We need a self-driving floor scrubber-dryer for supermarkets, schools and clinics. Our dealers keep losing jobs in buildings where the aisles are too tight for the big robots. Think of about 300 a year, sold and repaired by those dealers, who have hand tools and a van. It sits in the middle of the market: cost matters, but a machine that stands still costs us more.

It should scrub a path of at least 500 mm at 3.5 km/h or better and leave the floor dry behind it, with at least 25 kg on the brushes right through their life. It carries 45 litres of clean water and takes up 46 litres of dirty. Dealers already stock 25.6 V equipment, so stay on that. Budget 1400 W while cleaning and 3.5 hours on a charge. Some sites run shifts back to back and can't wait for a charger. Keep it under 1050 mm long, 750 mm wide, 1400 mm high and 200 kg without water. It has to turn round in a 1.5 m aisle and climb a 1:12 ramp with full tanks.

People will be walking about, and there are stairs and loading docks. It must stop before it reaches an edge, and we'll have it assessed to IEC 63327. A cleaner also needs to drive it by hand from behind, and one person must be able to push it away when it's dead. Cleaners change the wearing parts and clean the filters without tools. How you build it and who makes the pieces is up to you.

# The design

**What the aisle and the water ask for**

Empty, the machine weighs 172 kg. With 45 and 46 litres aboard it reaches 263 kg, the worst case for frame and drives. A 1:12 ramp then pulls back with 263 × 9.81 × 0.083 = 214 N. Rolling at 2 % adds 52 N.

**Two staggered discs, and load wheels ahead of the blades**

One disc for a 500 mm path takes 500 mm of length. Two 279 mm discs, staggered by 68 mm, take 347 mm and scrub 273 + 279 = 552 mm. With the rest unchanged, the single disc would make the machine about 1090 mm long, over the limit. The stagger sets the disc centres 281 mm apart, so the brushes clear each other by 2 mm while their paths overlap by 6 mm.

Two driven wheels ahead of the discs turn the machine on the spot. Drive wheels behind the squeegee would add their 164 mm diameter to the length and leave tracks on the dried floor. A swivel castor stands between discs and squeegee, so all wheels that carry the body run before the blades. It is rated at 150 kg. The centre of mass lies nearer the axle than the castor, so it bears less than half of 263 kg.

The nose overhangs the axle and would dip in braking. Two sprung castors hold it, each with 220 N of preload and 20 mm of travel, so that they give at the foot of a ramp.

**Water and battery stacked between two bulkheads**

A single tank with a flexible bag would save height, but grit wears a bag and a hand can't clean round it. The footprint between the bulkheads is about 0.40 × 0.45 m, so 91 litres need only 0.5 m of height. Two rigid tanks fit.

The solution tank stands in front over the full height. The 42 kg battery lies low behind it, with the recovery tank above. Both tanks are rotationally moulded HDPE, which suits large hollow shapes at 300 a year. Suction of 0.1 bar presses on the recovery tank's wide face with 0.01 MPa × 404 × 479 mm = 1.9 kN. It therefore has a 7 mm wall, and two hollow props join its wide faces. The solution tank has 5 mm, two props and flutes.

**A frame from flat sheet**

A 5 mm S355 chassis plate carries everything. Its hangers, pedestals and actuator bridge are laser-cut S235, welded on before powder coating. Bulkheads, battery floor and tank shelf are 2.5 mm folded sheet with pressed-in nuts. A welded tube frame would need a large jig and still need plates for every unit. The tongue that carries the castor has 20 mm corner radii, because a knock at the castor bends the plate at those corners.

**Drive wheels**

The ramp needs (214 + 52) × 0.082 / 2 = 10.9 N m at each wheel. A 250 W motor gives 0.8 N m, and a 20:1 planetary gearbox makes about 15 N m of it, and at peak about 44 N m, its rating. At 133 rpm the 164 mm wheel runs at 4.1 km/h.

Each stainless axle turns in two 6005 bearings. The gearbox shaft floats in it on a key and carries torque only. Spring-applied brakes hold the machine on a ramp. A pull knob behind the right door lifts both, so that a dead machine rolls.

**Brush load through the life of the bristles**

The deck hangs on four parallel links and is pressed down by its weight, about 17 kg, and two springs. Each spring has a rate of about 1.8 N/mm. With new bristles it is compressed by 56 mm and gives 100 N, so the floor bears about 370 N. After 20 mm of wear it still bears about 300 N, or 30 kg.

To lift the deck by 40 mm the actuator works against 2 × 173 N of spring and 170 N of weight, 515 N in all. It gives 750 N, and its screw locks itself. A slotted clevis leaves the deck free to follow the floor. With 20 mm worn away the actuator is at the end of its stroke and the pin at the end of its slot, so the deck can no longer sink into a dip.

Each disc has a 350 W gear motor rated at 7 N m. With wet friction of 0.25 it needs 185 × 0.25 × 0.115 = 5.3 N m.

**Drying in a turn**

The squeegee is a deep bow round the discs, 629 mm across its blades, so water thrown sideways stays inside. Its four links have spherical bearings and let it lie to the floor. The feet's slots are open to the rear, so a caught squeegee pulls out. A second actuator lifts it.

The rear blade hangs on eight pins under a latched band and two thumb-screwed clamps, the front one under thumb screws. The brushes hold by magnets.

**Seeing people and edges**

Two lidars look out of a slot round the nose. Three depth cameras look ahead and to the sides, and six colour cameras add pictures. Behind, only one colour camera and two edge beams look out, so the machine reverses at 0.3 m/s. A third lidar must guard the way back and the swing of the tail. Its place has to be worked out, with a clear view over the squeegee to both sides and a path for its leads through the rear bay. The hold-to-run switch must mute it, as a cleaner at the grips stands in its field. Four single-beam sensors look down outside the tyres. From 1.145 m/s a stop at 1.5 m/s² takes 0.44 m, plus 0.11 m for 0.1 s of delay. The front beams meet the floor 0.65 m ahead of the nose castors.

Stop button, lidar fields, edge sensors, door switches and brake release all go to a bought two-channel safety controller.

**Covers for 300 machines**

Large covers are 3 mm thermoformed sheet, ABS and, for the face, polycarbonate. Their tools are cheap, but every shape needs draft and round edges. Small pods are moulded in ABS. The rear pods are undercut in every direction and are sintered from PA12. Steel cleats and ABS blocks, bonded inside the covers, float under wide screw heads to take up scatter and warmth.

**Power, cables and hoses**

At 1400 W the pack gives 55 A through 25 mm² cable, a 150 A fuse and, for all but the controls, a twin contactor. Power and signal leads drop from the front bulkhead through grommets, and one loom runs over the tanks to the screen. Leads to the deck have slack for its lift. The suction hose climbs the rear bay from the squeegee to the recovery tank, and a second hose leads the tank's air down to the turbine. Two fans move 50 m³/h past the electronics, so 130 W warm the air by 8 K. Motors, actuators, turbine, pump, battery and sensors are bought.

**Building and mending it**

The chassis takes castors, squeegee lift, deck and drives first. Battery floor, tanks and bulkheads follow, then hoses, turbine and electronics, and last most of the covers, the squeegee, battery and doors. A suction lifter pulls the lower face off its magnetic seal and opens the way to fuses and plugs. The strainer is reached through the left door, and the debris basket through a 110 mm mouth under the roof.

**Check against the brief**

- Path 500 mm: met, 552 mm. Speed 3.5 km/h: met on the level, 4.1 km/h; on ramps the controller keeps it to 2.2 km/h.
- Dry floor: to be tested.
- Brush load 25 kg: met by calculation on a flat floor, 38 kg new and 30 kg worn. Missed in dips, where fully worn brushes lose load. A bridge 10 mm lower would turn 10 mm of lift into reach for dips. But the actuator would then run out 30 mm, and its slot gives way by only 20 mm, so it could press new bristles into the floor with its own force. A longer slot, the height of the bridge and chassis holes that leave the brush motors room to swing forward have to be worked out together.
- Clean water 45 l: missed, as the tank holds it only when filled to the brim. About 0.4 l of it lies below the strainer's inlet, which stands 7 mm over the tank's floor, and never reaches the brushes. The tank must grow to 47 l, as its 1 m² of moulded wall takes up 1 l more if it comes out 1 mm too thick.
- Dirty water 46 l: missed in use. The tank holds 48 l, but its probe stops the suction at 44 l to keep foam from the turbine. It must grow to 46 + 4 + 1 = 51 l, again with 1 l for thick walls; the height limit leaves room for taller tanks. Each needs about 35 mm more, which makes the machine 1.27 m tall. How bulkheads, doors, covers and roof rise with them has to be worked out.
- 3.5 h at 1400 W and 25.6 V: met on paper. 25.6 × 200 / 1400 = 3.7 h, which empties the pack and leaves little for ageing. That cleaning draws no more than 1400 W is to be tested.
- Back-to-back shifts: met, given a spare battery and a cart, as the battery slides out.
- Size 1050 × 750 × 1400 mm: met, about 935 × 680 × 1230 mm. The width is taken over the squeegee's wheel studs, which reach 15 mm further on the right.
- Mass 200 kg: met, 172 kg.
- Turning in 1.5 m: met by geometry, as the tail sweeps a circle of 1.30 m. Whether the lidar fields let it turn with 0.1 m on each side is to be tested.
- Ramp: met for torque. Grip is to be tested, as the nose castors take load off the tyres at its foot.
- Stopping at an edge: met by calculation straight ahead, with 0.1 m to spare; in turns to be tested.
- IEC 63327: missed so far, as the third lidar and a contact bumper are lacking; with them, to be tested. The floor guard is rigid, so protection rests on the sensors. The guard lies a little behind the cover above it, so it must come forward and become a sprung bumper that trips the safety controller. Its travel, its springs and the speed near people have to be worked out together, as a stop from full speed takes 0.55 m.
- Driving by hand: met, with grips, joystick and hold-to-run switch. Pushing it dead: to be tested.
- Wearing parts and filters without tools: met for brushes, blades, bristle strip, strainer, debris basket and float screen. The strip is bonded to the floor guard, so both are changed as one piece: it hangs on four thumb screws and pulls off forward. Missed for the mats of the two cooling fans, which are reached only by taking off the lower face. The mats must pull out by hand from outside. Their way out has to be worked out, as blocks that hold the front base stand between the fans and the slot.
- Repair with hand tools: met for bolted units; welded hangers mean a new chassis. They don't wear and only a hard knock bends them, but the buyer must be asked whether dealers can take on that repair; if not, the hangers must be bolted.
- Middle-market cost: not costed.

If power fails at speed, the brakes fall in at once. The tail is estimated to stay down only to 2.1 m/s², so they may pull up to 172 × 2.1 = 361 N, and the ramp needs 214 N. Brakes of 0.6 N m pull 2 × 0.6 × 20 / 0.082 = 293 N, or 1.7 m/s² on the empty machine; 1.3 N m would give 3.7 m/s² and dip the nose into its springs. The price is paid by a full machine on its way down a ramp: it slows at only (293 + 52 - 214) / 263 = 0.5 m/s² and would run on 1.3 m from full speed. The controller therefore keeps it to 0.6 m/s on ramps, which makes that 0.4 m.

The model that follows doesn't yet have the taller tanks, the deck's reach into dips, the third lidar, the sprung bumper and the mats that pull out from outside. It can't be released without them.

design.py (build123d, millimetres) builds the pieces and their assembly, and ends with product, the parts list, where each made piece names the folder of its shop programs. Its other words: bodies: what moves as one, the first standing still; joins: how the copies of a body hold; joints: a tree, each at 0 in the pose drawn; stops: copies that meet at the end of a range; loops: pins that close a linkage; couples: gears, screws, belts and cables; followers: pushed along until they touch; rolls: how it runs on the floor; springs: their two ends; cables: drawn only; order: each copy with the way it comes from, and how far; show: about six seconds of the product at work; along: threaded on before the wire is fixed; carries: the load of its use; yearly: how many are made in a year; spec: the ratings, loads, sizes and flows of such a product; drives: what moves each axis. Part 1 of 6:

FILE: design.py
"""Compact autonomous floor scrubber-dryer. The nose points to -y, the robot's left is +x, the origin lies on the floor under the drive axle."""
import math
from bisect import bisect
from functools import cache
from itertools import accumulate, groupby

from build123d import *


# ---------------------------------------------------------------- skin
WALL = 3  # formed covers
UNDER, OVERLAP = WALL + 0.15, WALL + 0.6  # the black panels are glued under the beige ones; the waist laps over them with air
SEAM = 1.2
RIM_X = 182  # edge of the black band
LAP = 12
BREAK_Z, SHOULDER_Z, FACE_SPLIT_Z = 330, 957, 700
WAIST_X, DRAFT = 286, 0.036
# The body is an arch from the chin over the roof to the tail. A row is one section of it:
# rim y, z; door edge y, z, x; crown of the band; lean of the side at the door edge
ARCH = [
    (-245, 200, -112, 200, 265, 37, 13), (-240, 330, -109, 330, 264, 38, 13), (-232, 490, -105, 490, 261, 37, 12),
    (-225, 650, -100, 650, 255, 36, 11), (-219, 800, -96, 800, 248, 35, 10), (-210, 957, -92, 957, 238, 34, 9),
    (-200, 1030, -87, 1003, 235, 33, 9), (-180, 1094, -75, 1037, 232, 33, 10), (-140, 1149, -54, 1061, 231, 31, 12),
    (-85, 1180, -22, 1076, 232, 28, 14), (-10, 1197, 22, 1083, 235, 27, 15), (75, 1203, 80, 1087, 237, 27, 15),
    (171, 1204, 160, 1088, 238, 27, 15), (257, 1199, 230, 1085, 236, 26, 15), (330, 1182, 283, 1076, 232, 26, 15),
    (389, 1150, 318, 1057, 229, 28, 14), (433, 1104, 340, 1029, 228, 33, 13), (457, 1037, 351, 996, 229, 35, 12),
    (467, 957, 356, 957, 231, 37, 11), (478, 800, 362, 800, 241, 39, 11), (488, 650, 368, 650, 250, 39, 11),
    (498, 490, 374, 490, 257, 42, 11), (505, 330, 380, 330, 261, 44, 11), (510, 200, 385, 200, 262, 45, 11),
]
FULLNESS = 0.66  # of the corners
CHIN = dict(z=300, r=48, side=16, below=46, sink=7, fade=350)  # lower edge of the face, and the scoop round it
NAPE = dict(z=702, r=58, side=12, below=24, sink=6, fade=250)  # the same for the console
ROOF_FRONT, ROOF_REAR = 1172, 1742  # roof seams, measured along the rim
DOOR_FRONT, DOOR_REAR = (-109, -89), (380, 351)  # y of the gap at its foot and at its head
DOOR_HEAD, DOOR_CROWN, DOOR_R = 1070, 12, (95, 105)
DOOR_GAP, DOOR_EDGE_R, DOOR_LEAN = 9, 7, 2.4
DOOR_SEAT_X = 251  # the plane of the door's rim, at its foot
DOOR_BOW = [(200, 282, 19), (330, 282, 19), (490, 279, 19), (650, 272, 19), (800, 263, 18), (957, 251, 16), (1100, 237, 12)]  # z, x of the crown, bow
SLOT_Z, SLOT_DEEP = (170, 200), 22  # the lidars' groove
WINDOW_X, WINDOW_Z, WINDOW_R = (86, 202), 181, 6  # its back wall is open inboard of each lidar, so that their fields cross at the nose
HATCH_SEAL, HATCH_LIP, STRIKE = 9, 18, (12, 0.3)  # the lower face is the hatch to fuses and plugs; a suction lifter pulls it off its magnetic seal
HATCH_TOP, HATCH_LAND = FACE_SPLIT_Z - BREAK_Z - 3, 115.2  # from the foot of the front bulkhead; the backs of its long edges are trimmed flat
BASE_Z, SKIRT_Z, TAIL_Z = 78, 130, 160  # lower edges: at the nose, over the discs, over the squeegee
ARCH_R, ARCH_X = 77, 300  # wheel arch
GUARD_Z, GUARD_END = (30, 53), -90
CHASSIS_Z, CHASSIS_T = 212, 5
WHEEL_R = 82
X, Y, Z = Vector(1, 0, 0), Vector(0, 1, 0), Vector(0, 0, 1)
LOW = (Align.CENTER, Align.CENTER, Align.MIN)
HIGH = (Align.CENTER, Align.CENTER, Align.MAX)
SIDES = (1, -1)
ALONG = list(accumulate([ARCH[0][1], *(math.dist(a[:2], b[:2]) for a, b in zip(ARCH, ARCH[1:]))]))


def read(keys, rows, key):
    """The row of a table at any key, on a smooth curve through its rows."""
    i = min(max(bisect(keys, key) - 1, 0), len(keys) - 2)

    def slope(k):
        a, b = max(k - 1, 0), min(k + 1, len(keys) - 1)
        if b - a < 2:
            return [(q - p) / (keys[b] - keys[a]) for p, q in zip(rows[a], rows[b])]
        g, h = keys[k] - keys[a], keys[b] - keys[k]
        return [((m - p) * h / g + (q - m) * g / h) / (g + h) for p, m, q in zip(rows[a], rows[k], rows[b])]

    h = keys[i + 1] - keys[i]
    t = min(max((key - keys[i]) / h, 0), 1)
    past = key - keys[i] - t * h
    return [(1 + 2 * t) * (1 - t) ** 2 * a + t * (1 - t) ** 2 * h * p + t * t * (3 - 2 * t) * b + t * t * (t - 1) * h * q + past * (q if past > 0 else p)
            for a, b, p, q in zip(rows[i], rows[i + 1], slope(i), slope(i + 1))]


def blend(points, t):
    """A point at t = 0 .. len - 3 of the rounded-off polygon through points."""
    i = min(max(int(t), 0), len(points) - 4)
    t -= i
    shares = ((1 - t) ** 3, 3 * t**3 - 6 * t * t + 4, -3 * t**3 + 3 * t * t + 3 * t + 1, t**3)
    return [sum(w * p[k] for w, p in zip(shares, points[i:i + 4])) / 6 for k in range(2)]


def bezier(a, b, c, d, t):
    return [(1 - t) ** 3 * p + 3 * t * (1 - t) ** 2 * q + 3 * t * t * (1 - t) * r + t**3 * s for p, q, r, s in zip(a, b, c, d)]


def ease(t):
    t = min(max(t, 0), 1)
    return t * t * (3 - 2 * t)


def steps(a, b, n):
    return [a + (b - a) * k / n for k in range(n + 1)]


def solve(f, a, b):
    """Where f passes zero between a and b."""
    rising = f(b) > f(a)
    for _ in range(32):
        m = (a + b) / 2
        a, b = (a, m) if (f(m) > 0) == rising else (m, b)
    return m


@cache
def arch_row(u):
    return read(ALONG, ARCH, u)


@cache
def station(z, rear=False):
    """How far along the rim the level section at z lies."""
    return solve(lambda u: arch_row(u)[1] - z, *((ROOF_REAR, ALONG[-1] + 200) if rear else (0, ROOF_FRONT)))


def scoop(x, z, z0, r, side, below, sink, fade):
    a, b = max(x - RIM_X + r, 0), max(z0 + r - z, 0)
    out = math.hypot(a, b)
    width = (side * a * a + below * b * b) / out**2 if out else side
    return sink * (1 - ease((z - z0) / fade)) * (1 - ease((out - r + 0.2 * width) / (1.3 * width)))


def arch(u, v, scooped=True):
    """The skin at u along the rim; v is 0 on the centre line, 1 at the rim, 2 at the door gap."""
    ry, rz, dy, dz, dx, crown, lean = arch_row(u)
    deep, w = math.hypot(dy - ry, dz - rz), abs(v)
    rise, fall = 2 * crown / RIM_X, math.tan(math.radians(lean))
    knee = (dx - RIM_X - deep * fall) / (1 - rise * fall)
    if w <= 1:
        x, d = RIM_X * w, crown * (w * w - 1)
    elif w <= 2:
        kx, kd = RIM_X + knee, knee * rise
        x, d = bezier((RIM_X, 0), (RIM_X + FULLNESS * knee, FULLNESS * kd), (dx + FULLNESS * (kx - dx), deep + FULLNESS * (kd - deep)), (dx, deep), w - 1)
    else:
        x, d = dx + 100 * (w - 2) * fall, deep + 100 * (w - 2)
    y, z = ry + (dy - ry) * d / deep, rz + (dz - rz) * d / deep
    if scooped:
        y += scoop(x, z, *CHIN.values()) if y < 0 else -scoop(x, z, *NAPE.values())
    return math.copysign(x, v), y, z


def offset_point(surface, u, v, depth):
    """The point at depth under a surface, and the outward normal there."""
    p = Vector(surface(u, v))
    normal = (Vector(surface(u, v + 1e-4)) - p).cross(Vector(surface(u + 1e-3, v)) - p).normalized()
    return p - normal * depth, normal


def sections(surface, us, vs, depth):
    """One spline for each u, at depth under the surface."""
    grid = [[offset_point(surface, u, v, depth)[0] for v in vs] for u in us]
    for k in (0, -1):  # the ends stay in their planes
        a, b, c = (Vector(surface(us[k], v)) for v in (vs[0], vs[len(vs) // 2], vs[-1]))
        normal = (b - a).cross(c - a)
        ways = [Vector(surface(us[k] + 0.01, v)) - Vector(surface(us[k], v)) for v in vs]
        grid[k] = [p - way * ((p - a).dot(normal) / way.dot(normal)) for p, way in zip(grid[k], ways)]
    marks = list(accumulate([0, *(sum(math.dist(surface(u, a), surface(u, b)) for u in us[::4]) for a, b in zip(vs, vs[1:]))]))
    return [Edge.make_spline(row, parameters=[m / marks[-1] for m in marks]) for row in grid]


def wall_of(surface, us, vs, depth=0.0, thick=WALL):
    """A wall whose outside lies at depth under the surface."""
    pairs = zip(sections(surface, us, vs, depth), sections(surface, us, vs, depth + thick))
    return Solid.make_loft([Wire([a, Edge.make_line(a @ 1, b @ 1), b, Edge.make_line(b @ 0, a @ 0)]) for a, b in pairs])


def core_of(surface, us, vs, depth=0.0):
    """All that lies deeper than depth under the surface, as far as the chord of each section."""
    return Solid.make_loft([Wire([a, Edge.make_line(a @ 1, a @ 0)]) for a in sections(surface, us, vs, depth)])


def arch_rows(u0, u1):
    """Stations from u0 to u1, closer where the skin turns."""
    out = [u0]
    while out[-1] < u1:
        near = min(abs(out[-1] - station(CHIN["z"])) - 50, abs(out[-1] - station(NAPE["z"] + 10, True)) - 45)
        out.append(out[-1] + min(10 + 0.25 * max(near, 0), 30))
    return [u0 + (u - u0) * (u1 - u0) / (out[-1] - u0) for u in out]


def both_sides(half):
    return [-v for v in half[:0:-1]] + half


BAND = [0, 0.2, 0.4, 0.57, 0.7, 0.8, 0.88, 0.95, 1]
CORNER = [1.05, 1.1, 1.16, 1.24, 1.34, 1.46, 1.6, 1.74, 1.88, 2, 2.2]
ACROSS = both_sides(BAND + CORNER)


@cache
def waist(z, v, rear):
    """The outside of the waist at z; v runs on to 3 at the seam over the axle."""
    u, w, way = station(z, rear), abs(v), 1 if rear else -1
    x, y, _ = arch(u, min(w, 2), False)
    x2, y2, _ = arch(u, min(w, 2) + 1e-4, False)
    tx, ty = (c / math.hypot(x2 - x, y2 - y) for c in (x2 - x, y2 - y))
    x, y = x - way * ty * OVERLAP, y + way * tx * OVERLAP
    if w > 2:
        reach = abs(y) / 3
        x, y = bezier((x, y), (x + tx * reach * (0.6 if rear else 1), y + ty * reach * (0.6 if rear else 1)), (WAIST_X - DRAFT * reach, way * reach), (WAIST_X, 0), w - 2)
    return math.copysign(x, v), y, z


def beside(z, v, rear, out):
    """A point that lies so far outside the waist's outline."""
    level = max(z, SLOT_Z[1])
    (x, y, _), (x2, y2, _) = waist(level, v, rear), waist(level, v + 1e-4, rear)
    f = out / math.hypot(x2 - x, y2 - y) * (1 if rear else -1)
    return x - (y2 - y) * f, y + (x2 - x) * f, z


def front_waist(z, v):
    return waist(z, v, False)


def slot_profile(v, rear, deep, bulge):
    """Outward offset and height, from the lower lip over the flare of the wheel arch to the back of the lidar slot."""
    x, y, _ = waist(SLOT_Z[1], abs(v), rear)
    y = y if rear else -y
    proud = ARCH_X - DRAFT * y - x - bulge

    def out(z):
        wide = 10 + min(proud, 34)
        return bulge + min(proud, 34) * ease((ARCH_R - 3 + wide - math.hypot(max(y, 0), z - WHEEL_R)) / wide)

    low, tuck = SLOT_Z[0] - 0.01 * (y if rear else min(y, 200)), 1 - ease((130 - y) / 40)
    lip = [(out(BASE_Z) - pull * tuck, BASE_Z + z) for pull, z in ((24, -22), (12, -7), (2, 6))]
    return lip + [(out(z), z) for z in steps(BASE_Z + 18, low - 1, 6)] + [(-deep / 2, low + 3), (-deep, low + 7), (-deep, low + 15)]


def front_base(t, v):
    nose = 1 - ease((abs(v) - 1.4) / 1.5)
    deep = SLOT_DEEP + 14 * nose
    out, z = blend(slot_profile(v, False, deep, 1 + 3 * nose) + [(-deep, SLOT_Z[1] - 2), (-deep, CHASSIS_Z + 6), (-deep, CHASSIS_Z + 26)], t)
    return beside(z, v, False, out)


def rear_waist(t, v):
    deep, top = SLOT_DEEP * ease((abs(v) - 1.35) / 0.95), SLOT_Z[1] - 2 + 0.01 * waist(SLOT_Z[1], abs(v), True)[1]
    above = [(-deep, top - 8), (-deep, top - 2), (-deep / 2, top + 1.5), (0, top + 5), *((0, SLOT_Z[1] + z) for z in (18, 34, 60, 100, 145, 190))]
    out, z = blend(slot_profile(v, True, deep, 1) + above, t)
    return beside(z, -v, True, out)


def floor_guard(t, v):
    low, top = GUARD_Z
    out, z = blend([(3, low - 22), (2, low - 10), (1, low + 2), (0.2, top - 11), (-0.8, top + 0.5), (-11, top + 2.5), (-20, top + 6), (-26, top + 11), (-29, top + 22), (-30, top + 34), (-31, top + 46)], t)
    x, y, z = beside(z, v, False, out)
    return x * 1.045, y + 6, z


def box(x0, x1, y0, y1, z0, z1):
    return Solid.make_box(x1 - x0, y1 - y0, z1 - z0, Plane((x0, y0, z0)))


def rod(at, way, d, length, start=0.0):
    return Solid.make_cylinder(d / 2, length, Plane(Vector(at) + Vector(way).normalized() * start, z_dir=way))


def tilted(y, z, angle):
    """A frame through (y, z), turned about X."""
    return Location((0, y, z), (angle, 0, 0))


def edge_lean(ys):
    return math.degrees(math.atan2(ys[0] - ys[1], DOOR_HEAD - BREAK_Z))


FRONT_EDGE = tilted(DOOR_FRONT[0] - DOOR_GAP / 2, BREAK_Z, edge_lean(DOOR_FRONT))
REAR_EDGE = tilted(DOOR_REAR[0] + DOOR_GAP / 2, BREAK_Z, edge_lean(DOOR_REAR))


def door_outline(grow, foot=BREAK_Z - 130):
    """The middle of the door gap, grown outward, in y and z."""
    at = lambda ys: ys[0] + (ys[1] - ys[0]) * (foot - BREAK_Z) / (DOOR_HEAD - BREAK_Z)
    a, b, c, d = (at(DOOR_FRONT), foot), (DOOR_FRONT[1], DOOR_HEAD), (DOOR_REAR[1], DOOR_HEAD), (at(DOOR_REAR), foot)
    with BuildSketch() as sketch:
        with BuildLine():
            Polyline(c, d, a, b)
            SagittaArc(b, c, DOOR_CROWN)
        make_face()
        for corner, r in zip((a, b, c, d), (DOOR_R[0], *DOOR_R, DOOR_R[1])):
            fillet(sketch.vertices().sort_by_distance(corner)[0], r)
        if grow:
            offset(amount=grow)
    return sketch.face()


def opening_outline(spec, frame):
    """The U-shaped opening that shows a black panel, in the x and z of a cover's frame."""
    foot = (frame.inverse() * Pos(arch(station(spec["z"], spec is NAPE), 0))).position.Z
    with BuildSketch() as sketch:
        with Locations((0, foot + 400)):
            RectangleRounded(2 * RIM_X, 800, spec["r"])
    return sketch.face()


def opening(spec, frame, deep):
    return Solid.extrude(Plane.XZ * opening_outline(spec, frame), Y * deep)


SURROUND_ROWS = arch_rows(SLOT_Z[1], station(SHOULDER_Z + 20))
SHELL_ROWS = arch_rows(station(SHOULDER_Z + 20, True), station(BREAK_Z - 40, True))
SHOULDER_ROWS = arch_rows(station(SHOULDER_Z - 50), station(SHOULDER_Z - 50, True))
SHOULDER_ACROSS = BAND[4:] + CORNER
LOWER_ROWS = arch_rows(station(CHIN["z"] - 30), station(FACE_SPLIT_Z + 20))
UPPER_ROWS = arch_rows(station(FACE_SPLIT_Z - 40), ROOF_FRONT + 110)
ROOF_ROWS = arch_rows(ROOF_FRONT - 60, ROOF_REAR + 60)
CONSOLE_ROWS = arch_rows(ROOF_REAR - 110, station(NAPE["z"] - 50, True))
BLACK_ACROSS = both_sides(BAND + CORNER[:8])
WAIST_ACROSS = both_sides([0, 0.3, 0.6, 0.85, 1.05, 1.2, 1.35, 1.5, 1.65, 1.8, 1.95, 2.1, 2.3, 2.5, 2.7, 2.9, 3.1])
FRONT_WAIST_ROWS = steps(SLOT_Z[1] - 10, BREAK_Z + 10, 4)
BASE_ACROSS = both_sides([0, 0.3, 0.6, 0.85, 1.05, 1.2, 1.35, 1.5, 1.65, 1.78, 1.88, *steps(1.96, 3.1, 14)])
REAR_ACROSS = both_sides([0, 0.3, 0.6, 0.85, 1.05, 1.2, 1.35, 1.5, 1.65, 1.8, 1.95, 2.08, 2.2, 2.32, 2.44, 2.54, 2.61, 2.66, *steps(2.7, 3.03, 14)])
BASE_ROWS, REAR_ROWS, GUARD_ROWS = steps(0, 13, 39), steps(0, 20, 54), steps(0, 8, 32)
SWEEP = [(-SEAM / 2, BREAK_Z), (-160, BREAK_Z), (-228, 222), (-320, 222)]  # upper edge of the front waist, y and z
HEM = [(ARCH_R, BASE_Z), (148, BASE_Z), (182, SKIRT_Z), (486, SKIRT_Z), (504, TAIL_Z), (600, TAIL_Z)]  # lower edge of the rear waist; it rises early to clear the lifted squeegee
SWEEP_R, HEM_R = 50, (44, 20, 14, 14)
SEAM_UP = SHOULDER_Z - BREAK_Z
ROOF_Y = (-136, 386)


def local(frame, shape):
    """The shape as seen from a frame: a cover is drawn square to its trimmed edges."""
    with BuildPart() as part:
        add(frame.inverse() * shape)
    return Part(part.part.solids())


def make_front_surround():
    with BuildPart() as part:
        add(wall_of(arch, SURROUND_ROWS, ACROSS))
        add(FRONT_EDGE * box(-400, 400, -400, 0, -115, SEAM_UP - 2), mode=Mode.INTERSECT)
        add(FRONT_EDGE * opening(CHIN, FRONT_EDGE, -300), mode=Mode.SUBTRACT)
        drilled(COVER_HOLES["Front surround"])
    return local(FRONT_EDGE, part.part)


def make_rear_shell():
    with BuildPart() as part:
        add(wall_of(arch, SHELL_ROWS, ACROSS))
        add(REAR_EDGE * box(-400, 400, 0, 400, -22, SEAM_UP), mode=Mode.INTERSECT)
        add(REAR_EDGE * opening(NAPE, REAR_EDGE, 300), mode=Mode.SUBTRACT)
    return local(REAR_EDGE, part.part)


def shoulder_outline():
    """What is kept of the shoulder, in y and z: above both seams, outside the door gap."""
    on = lambda frame, y, z: tuple((frame * Pos(0, y, z)).position)[1:]
    with BuildSketch() as sketch:
        Polygon(on(FRONT_EDGE, -200, SEAM_UP - 2 + SEAM), on(FRONT_EDGE, 30, SEAM_UP - 2 + SEAM), on(REAR_EDGE, -30, SEAM_UP + SEAM), on(REAR_EDGE, 200, SEAM_UP + SEAM), (560, 1300), (-300, 1300), align=None)
        add(door_outline(DOOR_GAP / 2), mode=Mode.SUBTRACT)
    return sketch.face()


@cache
def make_left_shoulder():
    with BuildPart() as part:
        add(wall_of(arch, SHOULDER_ROWS, SHOULDER_ACROSS))
        extrude(Plane.YZ.offset(RIM_X) * shoulder_outline(), 100, dir=X, mode=Mode.INTERSECT)
        drilled(COVER_HOLES["Left shoulder"])
    return part.part


def opposite(shape):
    with BuildPart() as part:
        add(shape.mirror(Plane.YZ))
    return part.part


def make_right_shoulder():
    return opposite(make_left_shoulder())


def black_panel(rows, limit, holes=()):
    with BuildPart() as part:
        add(wall_of(arch, rows, BLACK_ACROSS, UNDER))
        add(limit, mode=Mode.INTERSECT)
        drilled(holes)
    return part.part


def hatch_outline(grow):
    """The opening below the split of the face, grown outward, in the x and z of the surround's frame."""
    x, low, top = RIM_X + grow, opening_outline(CHIN, FRONT_EDGE).bounding_box().min.Y - grow, HATCH_TOP + grow
    return rounded([(-x, low), (x, low), (x, top), (-x, top)], [CHIN["r"] + grow] * 2 + [0, 0])


def hatch_prism(grow, back=0):
    return FRONT_EDGE * Solid.extrude(Plane.XZ.offset(back) * hatch_outline(grow), Y * -300)


def make_lower_face():
    return local(FRONT_EDGE, black_panel(LOWER_ROWS, hatch_prism(-SEAM, HATCH_LAND)))


def make_hatch_seal():
    """Bonded behind the surround and the upper face, so that it also backs the split; the hatch lies in its rebate."""
    rebate = hatch_prism(-SEAM / 2).fuse(box(-300, 300, -400, 0, FACE_SPLIT_Z - 2, 800))
    with BuildPart() as part:
        add(wall_of(arch, LOWER_ROWS, BLACK_ACROSS, UNDER, HATCH_SEAL))
        add(hatch_prism(LAP), mode=Mode.INTERSECT)
        add(hatch_prism(-HATCH_LIP), mode=Mode.SUBTRACT)
        add(wall_of(arch, LOWER_ROWS, BLACK_ACROSS, UNDER - 1, WALL + 1.1).intersect(rebate), mode=Mode.SUBTRACT)
    return part.part


def make_hatch_strike():
    wide, thick = STRIKE
    with BuildPart() as part:
        add(wall_of(arch, LOWER_ROWS, BLACK_ACROSS, UNDER + WALL + 0.1, thick))
        add(hatch_prism(-5), mode=Mode.INTERSECT)
        add(hatch_prism(-5 - wide), mode=Mode.SUBTRACT)
    return part.part


def make_upper_face():
    with BuildPart() as part:
        add(black_panel(UPPER_ROWS, box(-RIM_X - LAP, RIM_X + LAP, -400, ROOF_Y[0] + 20, FACE_SPLIT_Z + SEAM / 2, 1300), COVER_HOLES["Upper face"]))
        for line in light_slots():
            extrude(Plane.XZ * Face(line.offset_2d(LIGHT_SLOT / 2)), 300, dir=-Y, mode=Mode.SUBTRACT)
    return part.part


def make_roof():
    with BuildPart() as part:
        add(wall_of(arch, ROOF_ROWS, BLACK_ACROSS))
        add(box(-RIM_X + SEAM, RIM_X - SEAM, *ROOF_Y, 1000, 1300), mode=Mode.INTERSECT)
        extrude(FINGER_AT * finger_slot(), 20, both=True, mode=Mode.SUBTRACT)
    return part.part


def make_console():
    return black_panel(CONSOLE_ROWS, box(-RIM_X - LAP, RIM_X + LAP, ROOF_Y[1] - 18, 700, NAPE["z"] - LAP, 1300), COVER_HOLES["Console"])


def door_x(y, z):
    crown, bow = read([r[0] for r in DOOR_BOW], [r[1:] for r in DOOR_BOW], z)
    return crown - bow * ((y - 128) / 240) ** 2


def seat_x(z):
    return DOOR_SEAT_X - (z - BREAK_Z) * math.tan(math.radians(DOOR_LEAN))


def door_skin(z, v):
    y = 128 + 280 * v
    return door_x(y, z), y, z


@cache
def door_body(inside):
    outline, r = door_outline(-DOOR_GAP / 2).outer_wire(), DOOR_EDGE_R
    middle = outline.center(CenterOf.BOUNDING_BOX)
    spots = [(outline @ t, (outline % t).cross(Z)) for t in steps(0, 1, 120)[:-1]]
    spots = [(p, way * math.copysign(1, way.dot(middle - p))) for p, way in spots]
    turn = lambda angle: (1 + r - (r - inside) * math.cos(math.radians(angle)), (r - inside) * math.sin(math.radians(angle)) - r)
    edge = [*map(turn, steps(6, 76, 5)), (turn(76)[0] + 5, turn(76)[1] + 1.2)]
    rings = [[(seat_x(q.Y) - 4 - inside, q.X, q.Y) for q in (p + way * (inside - 0.3) for p, way in spots)]]
    rings += [[(door_x(q.X, q.Y) + rise, q.X, q.Y) for q in (p + way * inset for p, way in spots)] for inset, rise in edge]
    rings.append([(300, y, z) for _, y, z in rings[-1]])
    rings = [[Vector(p) for p in ring + ring[:2]] for ring in rings]
    stretch = lambda ring, k: Edge.make_spline(ring[k:k + 11], tangents=[(ring[j + 1] - ring[j - 1 if j else -3]) / 2 for j in (k, k + 10)], parameters=list(range(11)), scale=False)
    wires = [Wire([stretch(ring, k) for k in range(0, 120, 10)]) for ring in rings]
    bands = [Shell.make_loft(wires[:2], ruled=True), Shell.make_loft(wires[1:-2]), Shell.make_loft(wires[-3:], ruled=True)]
    rim = Solid(Shell([Face(wires[0]), *(face for band in bands for face in band.faces()), Face(wires[-1])])).fix()
    crowns = sections(door_skin, steps(BREAK_Z - 20 - inside, DOOR_HEAD + 40, 30), steps(-1, 1, 8), inside)
    slab = Solid.make_loft([Wire([c, *Wire.make_polygon([c @ 1, c @ 1 - X * 60, c @ 0 - X * 60, c @ 0], close=False).edges()]) for c in crowns])
    return slab.intersect(rim).solid()


DOOR_SEAT = Location((DOOR_SEAT_X, 0, BREAK_Z), (0, -DOOR_LEAN, 0))


@cache
def make_left_door():
    with BuildPart() as part:
        add(door_body(0))
        add(door_body(WALL), mode=Mode.SUBTRACT)
        add(DOOR_SEAT * box(0, 100, -200, 500, 4, 900), mode=Mode.INTERSECT)
        extrude(DOOR_SEAT * LATCH_AT * latch_outline(0), 60, both=True, mode=Mode.SUBTRACT)
    return local(DOOR_SEAT, part.part)


def make_right_door():
    return opposite(make_left_door())


def front_waist_outline():
    with BuildSketch() as sketch:
        with BuildLine():
            FilletPolyline(*SWEEP, radius=SWEEP_R)
            Polyline(SWEEP[-1], (SWEEP[-1][0], SLOT_Z[1]), (SWEEP[0][0], SLOT_Z[1]), SWEEP[0])
        make_face()
    return sketch.face()


def front_base_outline():
    with BuildSketch() as sketch:
        Polygon((-SEAM / 2, BASE_Z), (-SEAM / 2, CHASSIS_Z - 1), (-320, CHASSIS_Z - 1), (-320, BASE_Z), align=None)
        add(wheel_arch(), mode=Mode.SUBTRACT)
    return sketch.face()


def rear_waist_outline():
    with BuildSketch() as sketch:
        Polygon((SEAM / 2, BREAK_Z), (SEAM / 2, BASE_Z), *HEM[1:], (HEM[-1][0], BREAK_Z), align=None)
        for corner, r in zip(HEM[1:], HEM_R):
            fillet(sketch.vertices().sort_by_distance(corner)[0], r)
        add(wheel_arch(), mode=Mode.SUBTRACT)
    return sketch.face()


def wheel_arch():
    with BuildSketch() as sketch:
        with Locations((0, WHEEL_R - 20)):
            SlotCenterToCenter(40, 2 * ARCH_R, rotation=90)
    return sketch.face()


def lower_cover(surface, rows, across, outline, holes):
    with BuildPart() as part:
        add(wall_of(surface, rows, across))
        extrude(Plane.YZ * outline, 320, both=True, mode=Mode.INTERSECT)
        drilled(holes)
    return part.part


def make_front_waist():
    return lower_cover(front_waist, FRONT_WAIST_ROWS, WAIST_ACROSS, front_waist_outline(), ())


def lidar_window(side):
    return tablet(WINDOW_X[1] - WINDOW_X[0], 60, WINDOW_R, side * sum(WINDOW_X) / 2, WINDOW_Z + 30)


def base_windows():
    """For both lidars, and for the cooling air behind the grille."""
    return [*map(lidar_window, SIDES), tablet(2 * GRILLE_X - 16, 60, WINDOW_R, 0, GRILLE_Z[0] + 34)]


def make_front_base():
    with BuildPart() as part:
        add(lower_cover(front_base, BASE_ROWS, BASE_ACROSS, front_base_outline(), COVER_HOLES["Front base"]))
        for window in base_windows():
            extrude(Plane.XZ * window, 300, dir=-Y, mode=Mode.SUBTRACT)
    return part.part


def make_rear_waist():
    return lower_cover(rear_waist, REAR_ROWS, REAR_ACROSS, rear_waist_outline(), COVER_HOLES["Rear waist"])


def make_floor_guard():
    with BuildPart() as part:
        add(wall_of(floor_guard, GUARD_ROWS, WAIST_ACROSS))
        add(box(-400, 400, -400, GUARD_END, GUARD_Z[0], BASE_Z - 1), mode=Mode.INTERSECT)  # it pulls off forward, under the front base
        drilled(COVER_HOLES["Floor guard"])
    return part.part


# ---------------------------------------------------------------- places, sketches and standard parts
AT = {}  # the place of every copy, by the name of its piece
SIZE = {}  # standard parts, by the name of their piece
CLEAR = {3: 3.4, 4: 4.5, 5: 5.5, 6: 6.6, 8: 9, 12: 13.5}
PITCH = {3: 0.5, 4: 0.7, 5: 0.8, 6: 1, 8: 1.25, 10: 1, 12: 1.75, 22: 1.5}
HEADS = {"ISO4762": {3: (5.5, 3), 4: (7, 4), 5: (8.5, 5), 6: (10, 6), 8: (13, 8), 12: (18, 12)}, "ISO7380": {3: (5.7, 1.65), 4: (7.6, 2.2), 5: (9.5, 2.75), 6: (10.5, 3.3)},
         "ISO10642": {4: (8.96, 2.48)}, "WAFER": {4: (12, 2), 5: (15, 2.4)}, "TAPPING": {3.5: (6.6, 2.9)}}
CLINCH = {3: (4.2, 6.3, 1.5), 4: (5.4, 7.9, 2), 5: (6.4, 8.7, 2), 6: (8.7, 11, 4)}  # self-clinching nuts: hole, body, height
CLINCH_HOLES, SPOT_FACE = tuple(size[0] for size in CLINCH.values()), 7.4
NUTS = {6: (10, 7), 8: (13, 9.2)}  # lock nuts; every other screw in metal is set with medium thread locker, but for those that are turned by hand
HERE = [Location()]
OVER = Rot(180, 0, 0)
EDGE_BREAK = 0.3  # sheet pieces that a hand meets, and that are too large for the tumbler, have their cut edges brushed to this


def seat(at, out, x=None):
    """A frame at a point, with its z along out."""
    return Location(Plane(at, x_dir=x, z_dir=out))


def flip(place):
    """The same place on the other side of the robot, for a piece that is symmetric about its own xz plane."""
    p = Plane(place)
    return seat(*(Vector(-v.X, v.Y, v.Z) for v in (p.origin, p.z_dir, p.x_dir)))


def pair(*places, turn=Location()):
    return [*places, *(flip(p) * turn for p in places)]


def within(frames, *places):
    return [frame * place for frame in frames for place in places]


def ring(d, count, start=0, z=0):
    return [Rot(0, 0, start + 360 * k / count) * Pos(d / 2, 0, z) for k in range(count)]


def corners(a, b, z=0):
    return [Pos(i * a / 2, j * b / 2, z) for i in SIDES for j in SIDES]


def standard(name, size, places):
    SIZE[name], AT[name] = size, places


def pierce(holes):
    """Cuts holes, each a place, a diameter and a depth, out of the part that is being built."""
    if holes:
        add([place * rod((0, 0, 0), -Z, d, depth) for place, d, depth in holes], mode=Mode.SUBTRACT)


def drilled(holes):
    """The same for a cover; its spot faces end in the point of the drill."""
    pierce([hole for hole in holes if hole[1] != SPOT_FACE])
    for place, d, depth in (hole for hole in holes if hole[1] == SPOT_FACE):
        add(place * turned((0, 0), (d / 2, 0), (d / 2, -depth), (1, -depth - 0.6 * (d / 2 - 1)), (0, -depth - 0.6 * (d / 2 - 1))), mode=Mode.SUBTRACT)


def bore(places, d, depth=30, frame=Location()):
    pierce([(frame.inverse() * place, d, depth) for place in places])


def pin_holes(places, d, depth):
    """Blind holes that end in the drill's point."""
    add([place * turned((0, 0), (d / 2, 0), (d / 2, -depth - 0.5), (0, -depth - 0.5 - 0.3 * d)) for place in places], mode=Mode.SUBTRACT)


def break_edges(part, t, size):
    """Breaks the cut edges along both faces of the sheet that is being built; without a size it stays as cut."""
    if size:
        faces = [(face, set(face.edges())) for face in part.faces()]
        normals = {edge: [face.normal_at(edge @ 0.5) for face, edges in faces if edge in edges] for edge in part.edges() if abs(edge.length - t) > 0.1}
        chamfer([edge for edge, both in normals.items() if both[0].get_angle(both[-1]) > 45], size)


def behind(screws, depth):
    """Places for nuts that lie so deep under the heads of their screws."""
    return within(screws, Pos(0, 0, -depth) * OVER)


def rounded(points, radii):
    """A polygon with round corners."""
    with BuildSketch() as sketch:
        Polygon(*points, align=None)
        for point, r in zip(points, radii if isinstance(radii, list) else [radii] * len(points)):
            if r:
                fillet(sketch.vertices().sort_by_distance(point)[0], r)
    return sketch.face()


def tablet(w, h, r, x=0, y=0):
    if w == h == 2 * r:
        return Face(Wire.make_circle(r, Plane((x, y, 0))))
    return rounded([(x + i * w / 2, y + j * h / 2) for i, j in ((-1, -1), (1, -1), (1, 1), (-1, 1))], r)


def folded(points, t, r=None):
    """The section of a bent sheet whose middle runs through points; r: its inside radius."""
    points, r = [Vector(p) for p in points], r or t
    across = [Z.cross(b - a).normalized() for a, b in zip(points, points[1:])]
    mitres = [(a + b) * (t / 2 / (1 + a.dot(b))) for a, b in zip(across[:1] + across, across + across[-1:])]
    lefts = [a.cross(b).Z > 0 for a, b in zip(across, across[1:])]
    radii = [0, *(r + t * (not left) for left in lefts), 0, 0, *(r + t * left for left in lefts[::-1]), 0]
    return rounded([p + m for p, m in zip(points, mitres)] + [p - m for p, m in zip(points, mitres)][::-1], radii)


def turned(*points):
    """A solid of revolution about z from points (r, z), or (r, z, chamfer)."""
    with BuildPart() as part:
        with BuildSketch(Plane.XZ):
            Polygon(*broken(points), align=None)
        revolve(axis=Axis.Z)
    return part.part


def broken(points):
    out = []
    for a, (r, z, *size), b in zip([points[-1], *points], points, [*points[1:], points[0]]):
        out += [tuple(Vector(r, z) + (Vector(p[:2]) - Vector(r, z)).normalized() * size[0])[:2] for p in (a, b)] if size else [(r, z)]
    return out


@cache
def make_ring(inside, outside, height):
    with BuildPart() as part:
        Cylinder(outside / 2, height, align=LOW)
        if inside:
            Hole(inside / 2)
    return part.part


def hexagon(across, z, height):
    return Solid.extrude(Face(Wire.make_polygon([p.position for p in ring(across / math.cos(math.pi / 6), 6, z=z)])), Z * height)


@cache
def make_screw(size):
    family, numbers = size.split()
    d, length = (float(n) for n in numbers.lstrip("M").split("x"))
    head, high = HEADS[family][d]
    top = 0 if family == "ISO10642" else high
    crown = {"ISO4762": [(head / 2, 0), (head / 2, high, d / 10)], "ISO10642": [(head / 2, 0)]}.get(family, [(head / 2, 0), (head / 2, high / 4), (0.41 * head, 0.7 * high), (0.3 * head, high)])
    with BuildPart() as part:
        add(turned((0, -length), (d / 2, -length, d / 10), (d / 2, top - high), *crown, (0, top)))
        add(hexagon(0.8 * d if family == "ISO4762" else 0.6 * d, top, -0.55 * high), mode=Mode.SUBTRACT)
    return part.part


@cache
def make_nut(size):
    d = int(size.split("M")[1])
    across, high = NUTS[d]
    with BuildPart() as part:
        add(hexagon(across, 0, 0.72 * high))
        Cylinder(0.47 * across, high, align=LOW)
        Hole(d / 2)
    return part.part


@cache
def make_shoulder_screw(d, length, thread, reach, head, high):
    with BuildPart() as part:
        add(turned((0, -reach), (thread / 2, -reach, 0.6), (thread / 2, 0), (d / 2 - 0.02, 0), (d / 2 - 0.02, length), (head / 2, length), (head / 2, length + high, 0.8), (0, length + high)))
        add(hexagon(d / 2, length + high, -high / 2), mode=Mode.SUBTRACT)
    return part.part


@cache
def make_knob(stud, d=32, high=21):
    """A star knob with an M6 stud, or without one, with an M6 bush."""
    with BuildPart() as part:
        with BuildSketch(Plane.XY.offset(high / 2)):
            Circle(d / 2)
            with PolarLocations(0.62 * d, 7):
                Circle(d / 5.5, mode=Mode.SUBTRACT)
        extrude(amount=high / 2)
        Cylinder(6, high - 1, align=LOW)
        if stud:
            Cylinder(3, stud, align=HIGH)
        else:
            Cylinder(3, 12, align=LOW, mode=Mode.SUBTRACT)
    return part.part


@cache
def make_key():
    """Parallel key DIN 6885 A 5 x 5 x 25; its back lies on x = 0."""
    with BuildPart() as part:
        with BuildSketch(Plane.YZ):
            SlotOverall(KEY_LONG, KEY, rotation=90)
        extrude(amount=KEY)
    return part.part


KEY, KEY_LONG, KEY_SUNK, KEY_PROUD = 5, 25, 3, 2.3
MAPS = {arch: (steps(ALONG[0], ALONG[-1], 70), ACROSS[::2]), front_waist: (FRONT_WAIST_ROWS, WAIST_ACROSS), front_base: (BASE_ROWS[::3], BASE_ACROSS),
        rear_waist: (REAR_ROWS[::3], REAR_ACROSS), floor_guard: (GUARD_ROWS[3:10:3], WAIST_ACROSS)}


@cache
def landmarks(surface):
    return [(surface(u, v), u, v) for u in MAPS[surface][0] for v in MAPS[surface][1]]


def foot_of(surface, point):
    """The u and v of the surface's point that is nearest to another."""
    _, u, v = min(landmarks(surface), key=lambda mark: math.dist(mark[0], tuple(point)))
    for _ in range(10):
        p = Vector(surface(u, v))
        a, b, miss = (Vector(surface(u + 1e-3, v)) - p) * 1e3, (Vector(surface(u, v + 1e-4)) - p) * 1e4, point - p
        area = a.dot(a) * b.dot(b) - a.dot(b) ** 2
        u += (miss.dot(a) * b.dot(b) - miss.dot(b) * a.dot(b)) / area
        v += (miss.dot(b) * a.dot(a) - miss.dot(a) * a.dot(b)) / area
    return u, v


def spot(surface, near, depth=0.0, way=None):
    """A frame on a cover, z outward and x level: at the nearest point, or where a line through near along way meets it."""
    near = Vector(near)
    for _ in range(5 if way else 1):
        p, normal = offset_point(surface, *foot_of(surface, near), depth)
        near = near + way * ((p - near).dot(normal) / way.dot(normal)) if way else p
    return seat(near, normal, Z.cross(normal))


def axis_of(place):
    return Plane(place).z_dir


# ---------------------------------------------------------------- drive wheels; z runs outward from the bracket, x upward
PLATE_TOP = CHASSIS_Z + CHASSIS_T
BRACKET_X, BRACKET_T, BRACKET_R, BRACKET_WIDE, BRACKET_LIP = 200, CHASSIS_T, 5, 130, 52
BELLY_Z, SHEET = 34, 2.5  # top of the belly plate; all light frame sheet
WHEELS = pair(seat((BRACKET_X, 0, WHEEL_R), X, Z))
PILOT, GEAR_PCD, GEAR_SHAFT, WHEEL_RATIO = 56, 78, 14, 20
GEAR_PILOT, MOTOR_PILOT, SHAFT_PLAY = 50, 40, 0.06
RELEASE_SOCKET = Pos(44, 0, -152)  # of the brake's Bowden cable
BEARING = dict(bore=25, land=32, d=47, wide=12)  # 6005
BEARING_Z, SEAL_Z, CARRIER_END, CARRIER_FLANGE = (4, 38), 52.5, 60, 9
HUB_Z, RIM_Z, RIM_R, RIM_PCD, CAP_PCD, CAP_TOP = 73, (45, 85), 69, 44, 48, 101
CAP_WALL, CAP_DISH = 2.5, (70, 6)  # the dish holds the three screws
WELL_WALL = 1.6  # thinner than the cap, so that the dish doesn't sink over the wells' round roots
CARRIER_OUT = [(PILOT / 2 - 0.1, -4.5, 0.5), (PILOT / 2 - 0.1, 0), (46, 0, 0.5), (46, CARRIER_FLANGE, 0.5), (30, CARRIER_FLANGE), (30, CARRIER_END, 1)]
SEAT_R, JOURNAL_R = BEARING["d"] / 2 - 0.01, BEARING["bore"] / 2 + 0.005  # N7, k6
CARRIER_IN = [(SEAT_R, CARRIER_END, 0.5), (SEAT_R, BEARING_Z[1]), (21, BEARING_Z[1]), (21, BEARING_Z[0] + BEARING["wide"]), (SEAT_R, BEARING_Z[0] + BEARING["wide"]), (SEAT_R, 0, 0.5), (GEAR_PILOT / 2, 0), (GEAR_PILOT / 2, CARRIER_OUT[0][1], 0.5)]
CLIP_GROOVE = (11.95, BEARING_Z[0] - 1.3, BEARING_Z[0])  # DIN 471, 25 x 1.2
AXLE_OUT = [(JOURNAL_R, -1, 0.5), (JOURNAL_R, BEARING_Z[1] + BEARING["wide"]), (15, BEARING_Z[1] + BEARING["wide"], 0.8), (15, HUB_Z - 9), (30, HUB_Z - 9, 0.5), (30, HUB_Z, 0.5), (11.98, HUB_Z), (11.98, HUB_Z + 8, 0.5)]
AXLE_IN = [(9.5, HUB_Z + 8), (9.5, 32), ((GEAR_SHAFT + SHAFT_PLAY) / 2, 31.1), ((GEAR_SHAFT + SHAFT_PLAY) / 2, -1, 0.5)]
RIM_OUT = [(RIM_R, RIM_Z[0]), (RIM_R, RIM_Z[1])]
RIM_IN = [(12, RIM_Z[1]), (12, HUB_Z, 0.5), (RIM_R - 8, HUB_Z), (RIM_R - 8, RIM_Z[0], 1)]
GEAR_END, MOTOR_END, BRAKE_END = -66, -142, -172
KEY_AT = Pos(GEAR_SHAFT / 2 - KEY_SUNK, 0, 14)
CARRIER_BOLTS, RIM_BOLTS, CAP_SCREWS = ring(GEAR_PCD, 4, 45, CARRIER_FLANGE), ring(RIM_PCD, 3, 0, RIM_Z[1]), ring(CAP_PCD, 3, 180, RIM_Z[1] + CAP_WALL)
BRACKET_BOLTS = [seat((PLATE_TOP - WHEEL_R, y, -28), X) for y in steps(-51, 51, 3)]
BELLY_SCREWS = [seat((BELLY_Z - SHEET - WHEEL_R, y, -34), -X) for y in (-50, 50)]
MOTOR_SCREWS, BRAKE_SCREWS = within(ring(70, 4, 45, GEAR_END - 8), OVER), within(ring(50, 3, 0, BRAKE_END), OVER)
for name in ("Drive bracket", "Bearing carrier", "Axle", "Rim", "Tyre", "Wheel cap", "Wheel gearbox", "Gearbox output", "Gearbox input", "Wheel motor", "Wheel rotor", "Wheel brake", "Wheel encoder"):
    AT[name] = WHEELS
AT["Bearing outer ring"] = AT["Bearing inner ring"] = within(WHEELS, *(Pos(0, 0, z) for z in BEARING_Z))
AT["Axle seal"], AT["Axle clip"], AT["Axle key"] = (within(WHEELS, place) for place in (Pos(0, 0, SEAL_Z), Pos(0, 0, CLIP_GROOVE[1] + 0.1), KEY_AT))
standard("Carrier bolt", "ISO4762 M6x25", within(WHEELS, *CARRIER_BOLTS))
standard("Rim bolt", "ISO4762 M8x20", within(WHEELS, *RIM_BOLTS))
standard("Cap screw", "ISO4762 M4x12", within(WHEELS, *CAP_SCREWS))
standard("Bracket bolt", "ISO4762 M6x20", within(WHEELS, *BRACKET_BOLTS))
standard("Bracket nut", "ISO7040 M6", behind(AT["Bracket bolt"], CHASSIS_T + BRACKET_T))
standard("Motor screw", "ISO4762 M4x16", within(WHEELS, *MOTOR_SCREWS))
standard("Brake screw", "ISO4762 M3x35", within(WHEELS, *BRAKE_SCREWS))


@cache
def make_drive_bracket():
    top, low, web = CHASSIS_Z - WHEEL_R - BRACKET_T / 2, BELLY_Z - WHEEL_R + BRACKET_T / 2, -BRACKET_T / 2
    with BuildPart() as part:
        extrude(Plane.XZ * folded([(top, -BRACKET_LIP), (top, web), (low, web), (low, -BRACKET_LIP)], BRACKET_T, BRACKET_R), BRACKET_WIDE / 2, both=True)
        bore(HERE, PILOT + 0.1, BRACKET_T)
        bore(CARRIER_BOLTS, CLEAR[6], 20)
        bore(BRACKET_BOLTS, CLEAR[6], 14)
        bore(BELLY_SCREWS, 5, 14)
    return part.part


@cache
def make_bearing_carrier():
    with BuildPart() as part:
        add(turned(*CARRIER_OUT, *CARRIER_IN))
        bore(CARRIER_BOLTS, CLEAR[6])
    return part.part


def keyway(shaft):
    return box(0, shaft / 2 + KEY_PROUD, -KEY / 2, KEY / 2, -200, 200)


@cache
def make_axle():
    r, low, high = CLIP_GROOVE
    with BuildPart() as part:
        add(turned(*AXLE_OUT, *AXLE_IN))
        add(turned((r, low), (20, low), (20, high), (r, high)), mode=Mode.SUBTRACT)
        add(keyway(GEAR_SHAFT), mode=Mode.SUBTRACT)
        bore(RIM_BOLTS, 8)
    return part.part


@cache
def make_rim():
    with BuildPart() as part:
        add(turned(*RIM_OUT, *RIM_IN))
        bore(RIM_BOLTS, CLEAR[8])
        bore(CAP_SCREWS, 4)
    return part.part


@cache
def make_tyre():
    low, high = RIM_Z
    with BuildPart() as part:
        with BuildSketch(Plane.XZ) as sketch:
            with BuildLine():
                Polyline((WHEEL_R - 1, low), (RIM_R, low), (RIM_R, high), (WHEEL_R - 1, high))
                ThreePointArc((WHEEL_R - 1, high), (WHEEL_R, (low + high) / 2), (WHEEL_R - 1, low))
            make_face()
            fillet(sketch.vertices().group_by(Axis.X)[-1], 5)
        revolve(axis=Axis.Z)
    return part.part


def cap_dome(inset):
    r, low, top, (wide, deep) = RIM_R - inset, RIM_Z[1], CAP_TOP - inset, CAP_DISH
    with BuildPart() as part:
        with BuildSketch(Plane.XZ) as sketch:
            with BuildLine():
                Polyline((4, top - deep), (0, top - deep), (0, low), (r, low), (r - 0.3, top - 6))
                TangentArc((4, top - deep), (wide / 2, top), tangent=(1, 0))
                TangentArc((wide / 2, top), (r - 0.3, top - 6), tangent=(1, 0))
            make_face()
            fillet(sketch.vertices().sort_by_distance((r, CAP_TOP))[0], 5 - inset)
            fillet(sketch.vertices().sort_by_distance((wide / 2, top))[0], 4 - inset)
        revolve(axis=Axis.Z)
    return part.part


def cap_wells(wall=0, floor=0):
    return [place * Solid.make_cone(3.9 + wall, 4.3 + wall, 18, Plane((0, 0, -floor))) for place in CAP_SCREWS]

@cache
def cap_hollow():
    """The room under the cap; the screw wells stand in it on round roots."""
    with BuildPart() as part:
        add(cap_dome(CAP_WALL))
        add(cap_wells(WELL_WALL, CAP_WALL), mode=Mode.SUBTRACT)
        fillet([edge for edge in part.edges(Select.NEW) if edge.bounding_box().min.Z > RIM_Z[1] + CAP_WALL], CAP_WALL / 2)
    return part.part


@cache
def make_wheel_cap():
    with BuildPart() as part:
        add(cap_dome(0))
        add([cap_hollow(), *cap_wells()], mode=Mode.SUBTRACT)
        bore(CAP_SCREWS, CLEAR[4])
    return part.part


@cache
def make_wheel_gearbox():
    face = -BRACKET_T
    with BuildPart() as part:
        add(turned((12.6, -3), (16, -3), (16, -0.5), (GEAR_PILOT / 2 - 0.01, -0.5, 0.5), (GEAR_PILOT / 2 - 0.01, face), (33, face), (33, GEAR_END + 10), (28, GEAR_END + 10), (28, GEAR_END), (13, GEAR_END), (13, GEAR_END + 14), (26, GEAR_END + 14), (26, face - 24), (12.6, face - 24)))
        for z, size, thick in ((face - 12, 68, 12), (GEAR_END, 60, 10)):
            with BuildSketch(Plane.XY.offset(z)):
                RectangleRounded(size, size, 5)
                Circle(20, mode=Mode.SUBTRACT)
            extrude(amount=thick)
        bore([Pos(0, 0, GEAR_END) * OVER], MOTOR_PILOT, 3.5)
        bore(CARRIER_BOLTS, 6, CARRIER_FLANGE + BRACKET_T + 12)
        bore(MOTOR_SCREWS, 4, 18)
    return part.part


@cache
def make_gearbox_output():
    """The planet carrier with its shaft."""
    with BuildPart() as part:
        add(turned((0, 28), (GEAR_SHAFT / 2 - 0.01, 28, 0.5), (GEAR_SHAFT / 2 - 0.01, -2), (12.5, -2), (12.5, -BRACKET_T - 24.1), (25, -BRACKET_T - 24.1), (25, GEAR_END + 14.1), (6.1, GEAR_END + 14.1), (6.1, -36), (0, -36)))
        add(KEY_AT * make_key(), mode=Mode.SUBTRACT)
    return part.part


@cache
def make_gearbox_input():
    """The sun pinion with its clamping hub."""
    return turned((0, -36.5), (6, -36.5), (6, GEAR_END + 14), (12.9, GEAR_END + 14), (12.9, GEAR_END + 1), (4, GEAR_END + 1), (4, GEAR_END + 12.5), (0, GEAR_END + 12.5))


@cache
def make_wheel_motor():
    with BuildPart() as part:
        add(turned((4.05, GEAR_END), (30, GEAR_END), (30, MOTOR_END, 1), (4.05, MOTOR_END), (4.05, MOTOR_END + 10), (16, MOTOR_END + 10), (16, GEAR_END - 10), (4.05, GEAR_END - 10)))
        with BuildSketch(Plane.XY.offset(GEAR_END)):
            RectangleRounded(60, 60, 5)
            Circle(20, mode=Mode.SUBTRACT)
        extrude(amount=-8)
        add(turned((14, GEAR_END), (MOTOR_PILOT / 2 - 0.01, GEAR_END), (MOTOR_PILOT / 2 - 0.01, GEAR_END + 3, 0.5), (14, GEAR_END + 3)))
        bore(MOTOR_SCREWS, CLEAR[4], 8)
        bore(BRAKE_SCREWS, 3, MOTOR_END - BRAKE_END + 8)
    return part.part


@cache
def make_wheel_rotor():
    return turned((0, GEAR_END + 12), (4, GEAR_END + 12), (4, GEAR_END - 10.2), (15.5, GEAR_END - 10.2), (15.5, MOTOR_END + 10.2), (4, MOTOR_END + 10.2), (4, BRAKE_END - 8), (0, BRAKE_END - 8))


@cache
def make_wheel_brake():
    with BuildPart() as part:
        add(turned((4.2, MOTOR_END), (29, MOTOR_END), (29, MOTOR_END - 4), (27.5, MOTOR_END - 4), (27.5, MOTOR_END - 10), (29, MOTOR_END - 10), (29, BRAKE_END), (4.2, BRAKE_END)))
        add([RELEASE_SOCKET * box(-17, -6, -10, 10, -8, 8), RELEASE_SOCKET * rod((0, 0, 0), -X, 9, 8)])  # the hand release
        bore(BRAKE_SCREWS, CLEAR[3], 40)
    return part.part


@cache
def make_wheel_encoder():
    return turned((4.2, BRAKE_END), (19, BRAKE_END), (19, BRAKE_END - 12, 1), (0, BRAKE_END - 12), (0, BRAKE_END - 9), (4.2, BRAKE_END - 9))


@cache
def make_race(inside, outside):
    return turned(*((d / 2, z, 0.6) for d, z in ((inside, 0), (outside, 0), (outside, BEARING["wide"]), (inside, BEARING["wide"]))))


@cache
def make_axle_seal():
    return turned((15, 0.5), (17.5, 0), (17.5, 5.5), (22, 5.5), (22, 0), (BEARING["d"] / 2, 0, 0.5), (BEARING["d"] / 2, 7), (15.6, 7), (15.6, 3))


@cache
def make_axle_clip():
    with BuildPart() as part:
        with BuildSketch():
            Circle(15)
            Circle(CLIP_GROOVE[0], mode=Mode.SUBTRACT)
            with Locations((-14, 0)):
                Rectangle(8, 3, mode=Mode.SUBTRACT)
        extrude(amount=1.2)
    return part.part


# ---------------------------------------------------------------- rear castor
CASTOR_XY, CASTOR_H, CASTOR_R, CASTOR_TRAIL, CASTOR_PLATE, CASTOR_HOLES = (-35, 452), 128, 50, 38, (100, 85), (80, 60)
PEDESTAL_WIDE = 124
CASTOR = Pos(*CASTOR_XY, CASTOR_H)
AT["Castor pedestal"] = AT["Castor plate"] = [CASTOR]
AT["Castor fork"] = [CASTOR * Rot(0, 0, 90)]
AT["Castor wheel"] = within(AT["Castor fork"], seat((CASTOR_TRAIL, 0, CASTOR_R - CASTOR_H), Y))
standard("Castor bolt", "ISO4762 M8x20", within([CASTOR], *within(corners(*CASTOR_HOLES, -3), OVER)))
standard("Castor nut", "ISO7040 M8", within([CASTOR], *corners(*CASTOR_HOLES, CHASSIS_T)))


def pedestal(wide, long, z):
    """A channel that hangs from the chassis down to z."""
    x, t = (wide - CHASSIS_T) / 2, CHASSIS_T
    return Solid.extrude(Plane.XZ.offset(long / 2) * folded([(-x, CHASSIS_Z - z), (-x, t / 2), (x, t / 2), (x, CHASSIS_Z - z)], t), Y * long)


def make_castor_pedestal():
    with BuildPart() as part:
        add(pedestal(PEDESTAL_WIDE, CASTOR_PLATE[1], CASTOR_H))
        bore(corners(*CASTOR_HOLES, CHASSIS_T), CLEAR[8])
    return part.part


def make_castor_plate():
    with BuildPart() as part:
        extrude(tablet(*CASTOR_PLATE, 7.5), 3, dir=-Z)
        add(turned((0, -3), (23, -3), (29, -7.5), (6, -7.5), (6, -15.7), (9, -15.7), (6, -18.7), (0, -18.7)))
        bore(corners(*CASTOR_HOLES), CLEAR[8])
    return part.part


def fork(hub, t, top, trail, axle, crown, pin):
    """The pressed fork of a castor, with its axle."""
    x = (hub + t) / 2
    with BuildPart() as part:
        extrude(Plane.YZ * folded([(-x, axle - 20), (-x, top - t / 2), (x, top - t / 2), (x, axle - 20)], t), 80, both=True)
        extrude(Plane.XZ * rounded([(-crown, top), (-crown, top - 4 * t), (trail - pin / 2, axle - 1.3 * pin), (trail + 1.3 * pin, axle - 1.3 * pin), (trail + 1.3 * pin, axle + pin), (crown, top)], [0, 0, pin, pin, pin, 0]), 40, both=True, mode=Mode.INTERSECT)
        add(rod((trail, 0, axle), Y, pin, hub + 2 * t, -x - t / 2))
        for side in SIDES:
            add(seat((trail, side * (x + t / 2), axle), Y * side) * hexagon(1.6 * pin, 0, 0.6 * pin))
    return part.part


def make_castor_fork():
    with BuildPart() as part:
        add(fork(44, 2.5, -13, CASTOR_TRAIL, CASTOR_R - CASTOR_H, 32, 10))
        add(turned((0, -13), (32, -13), (29, -7.7), (0, -7.7)))
        bore(HERE, 12.2, 18)
    return part.part


@cache
def make_wheel(d, wide, hub, pin):
    r, w = d / 2, wide / 2
    half = [(pin / 2 + 0.05, hub / 2), (pin, hub / 2), (pin, 0.7 * w), (0.74 * r, 0.7 * w), (0.78 * r, w), (r, w, wide / 8)]
    return turned(*half, *((p[0], -p[1], *p[2:]) for p in half[::-1]))


# ---------------------------------------------------------------- two sprung swivel castors under the nose
# Each bears 220 N before it gives: the tail stays down to 2.1 m/s2 of braking, and at the foot of a 1 : 12 ramp the tyres keep 400 N.
ROLLER_X, ROLLER_Y, ROLLER_Z, ROLLER_BEAM = 100, -175, 94, 280
ROLLER_R, ROLLER_HUB, ROLLER_TRAIL, ROLLER_TRAVEL = 25, 22, 20, 20
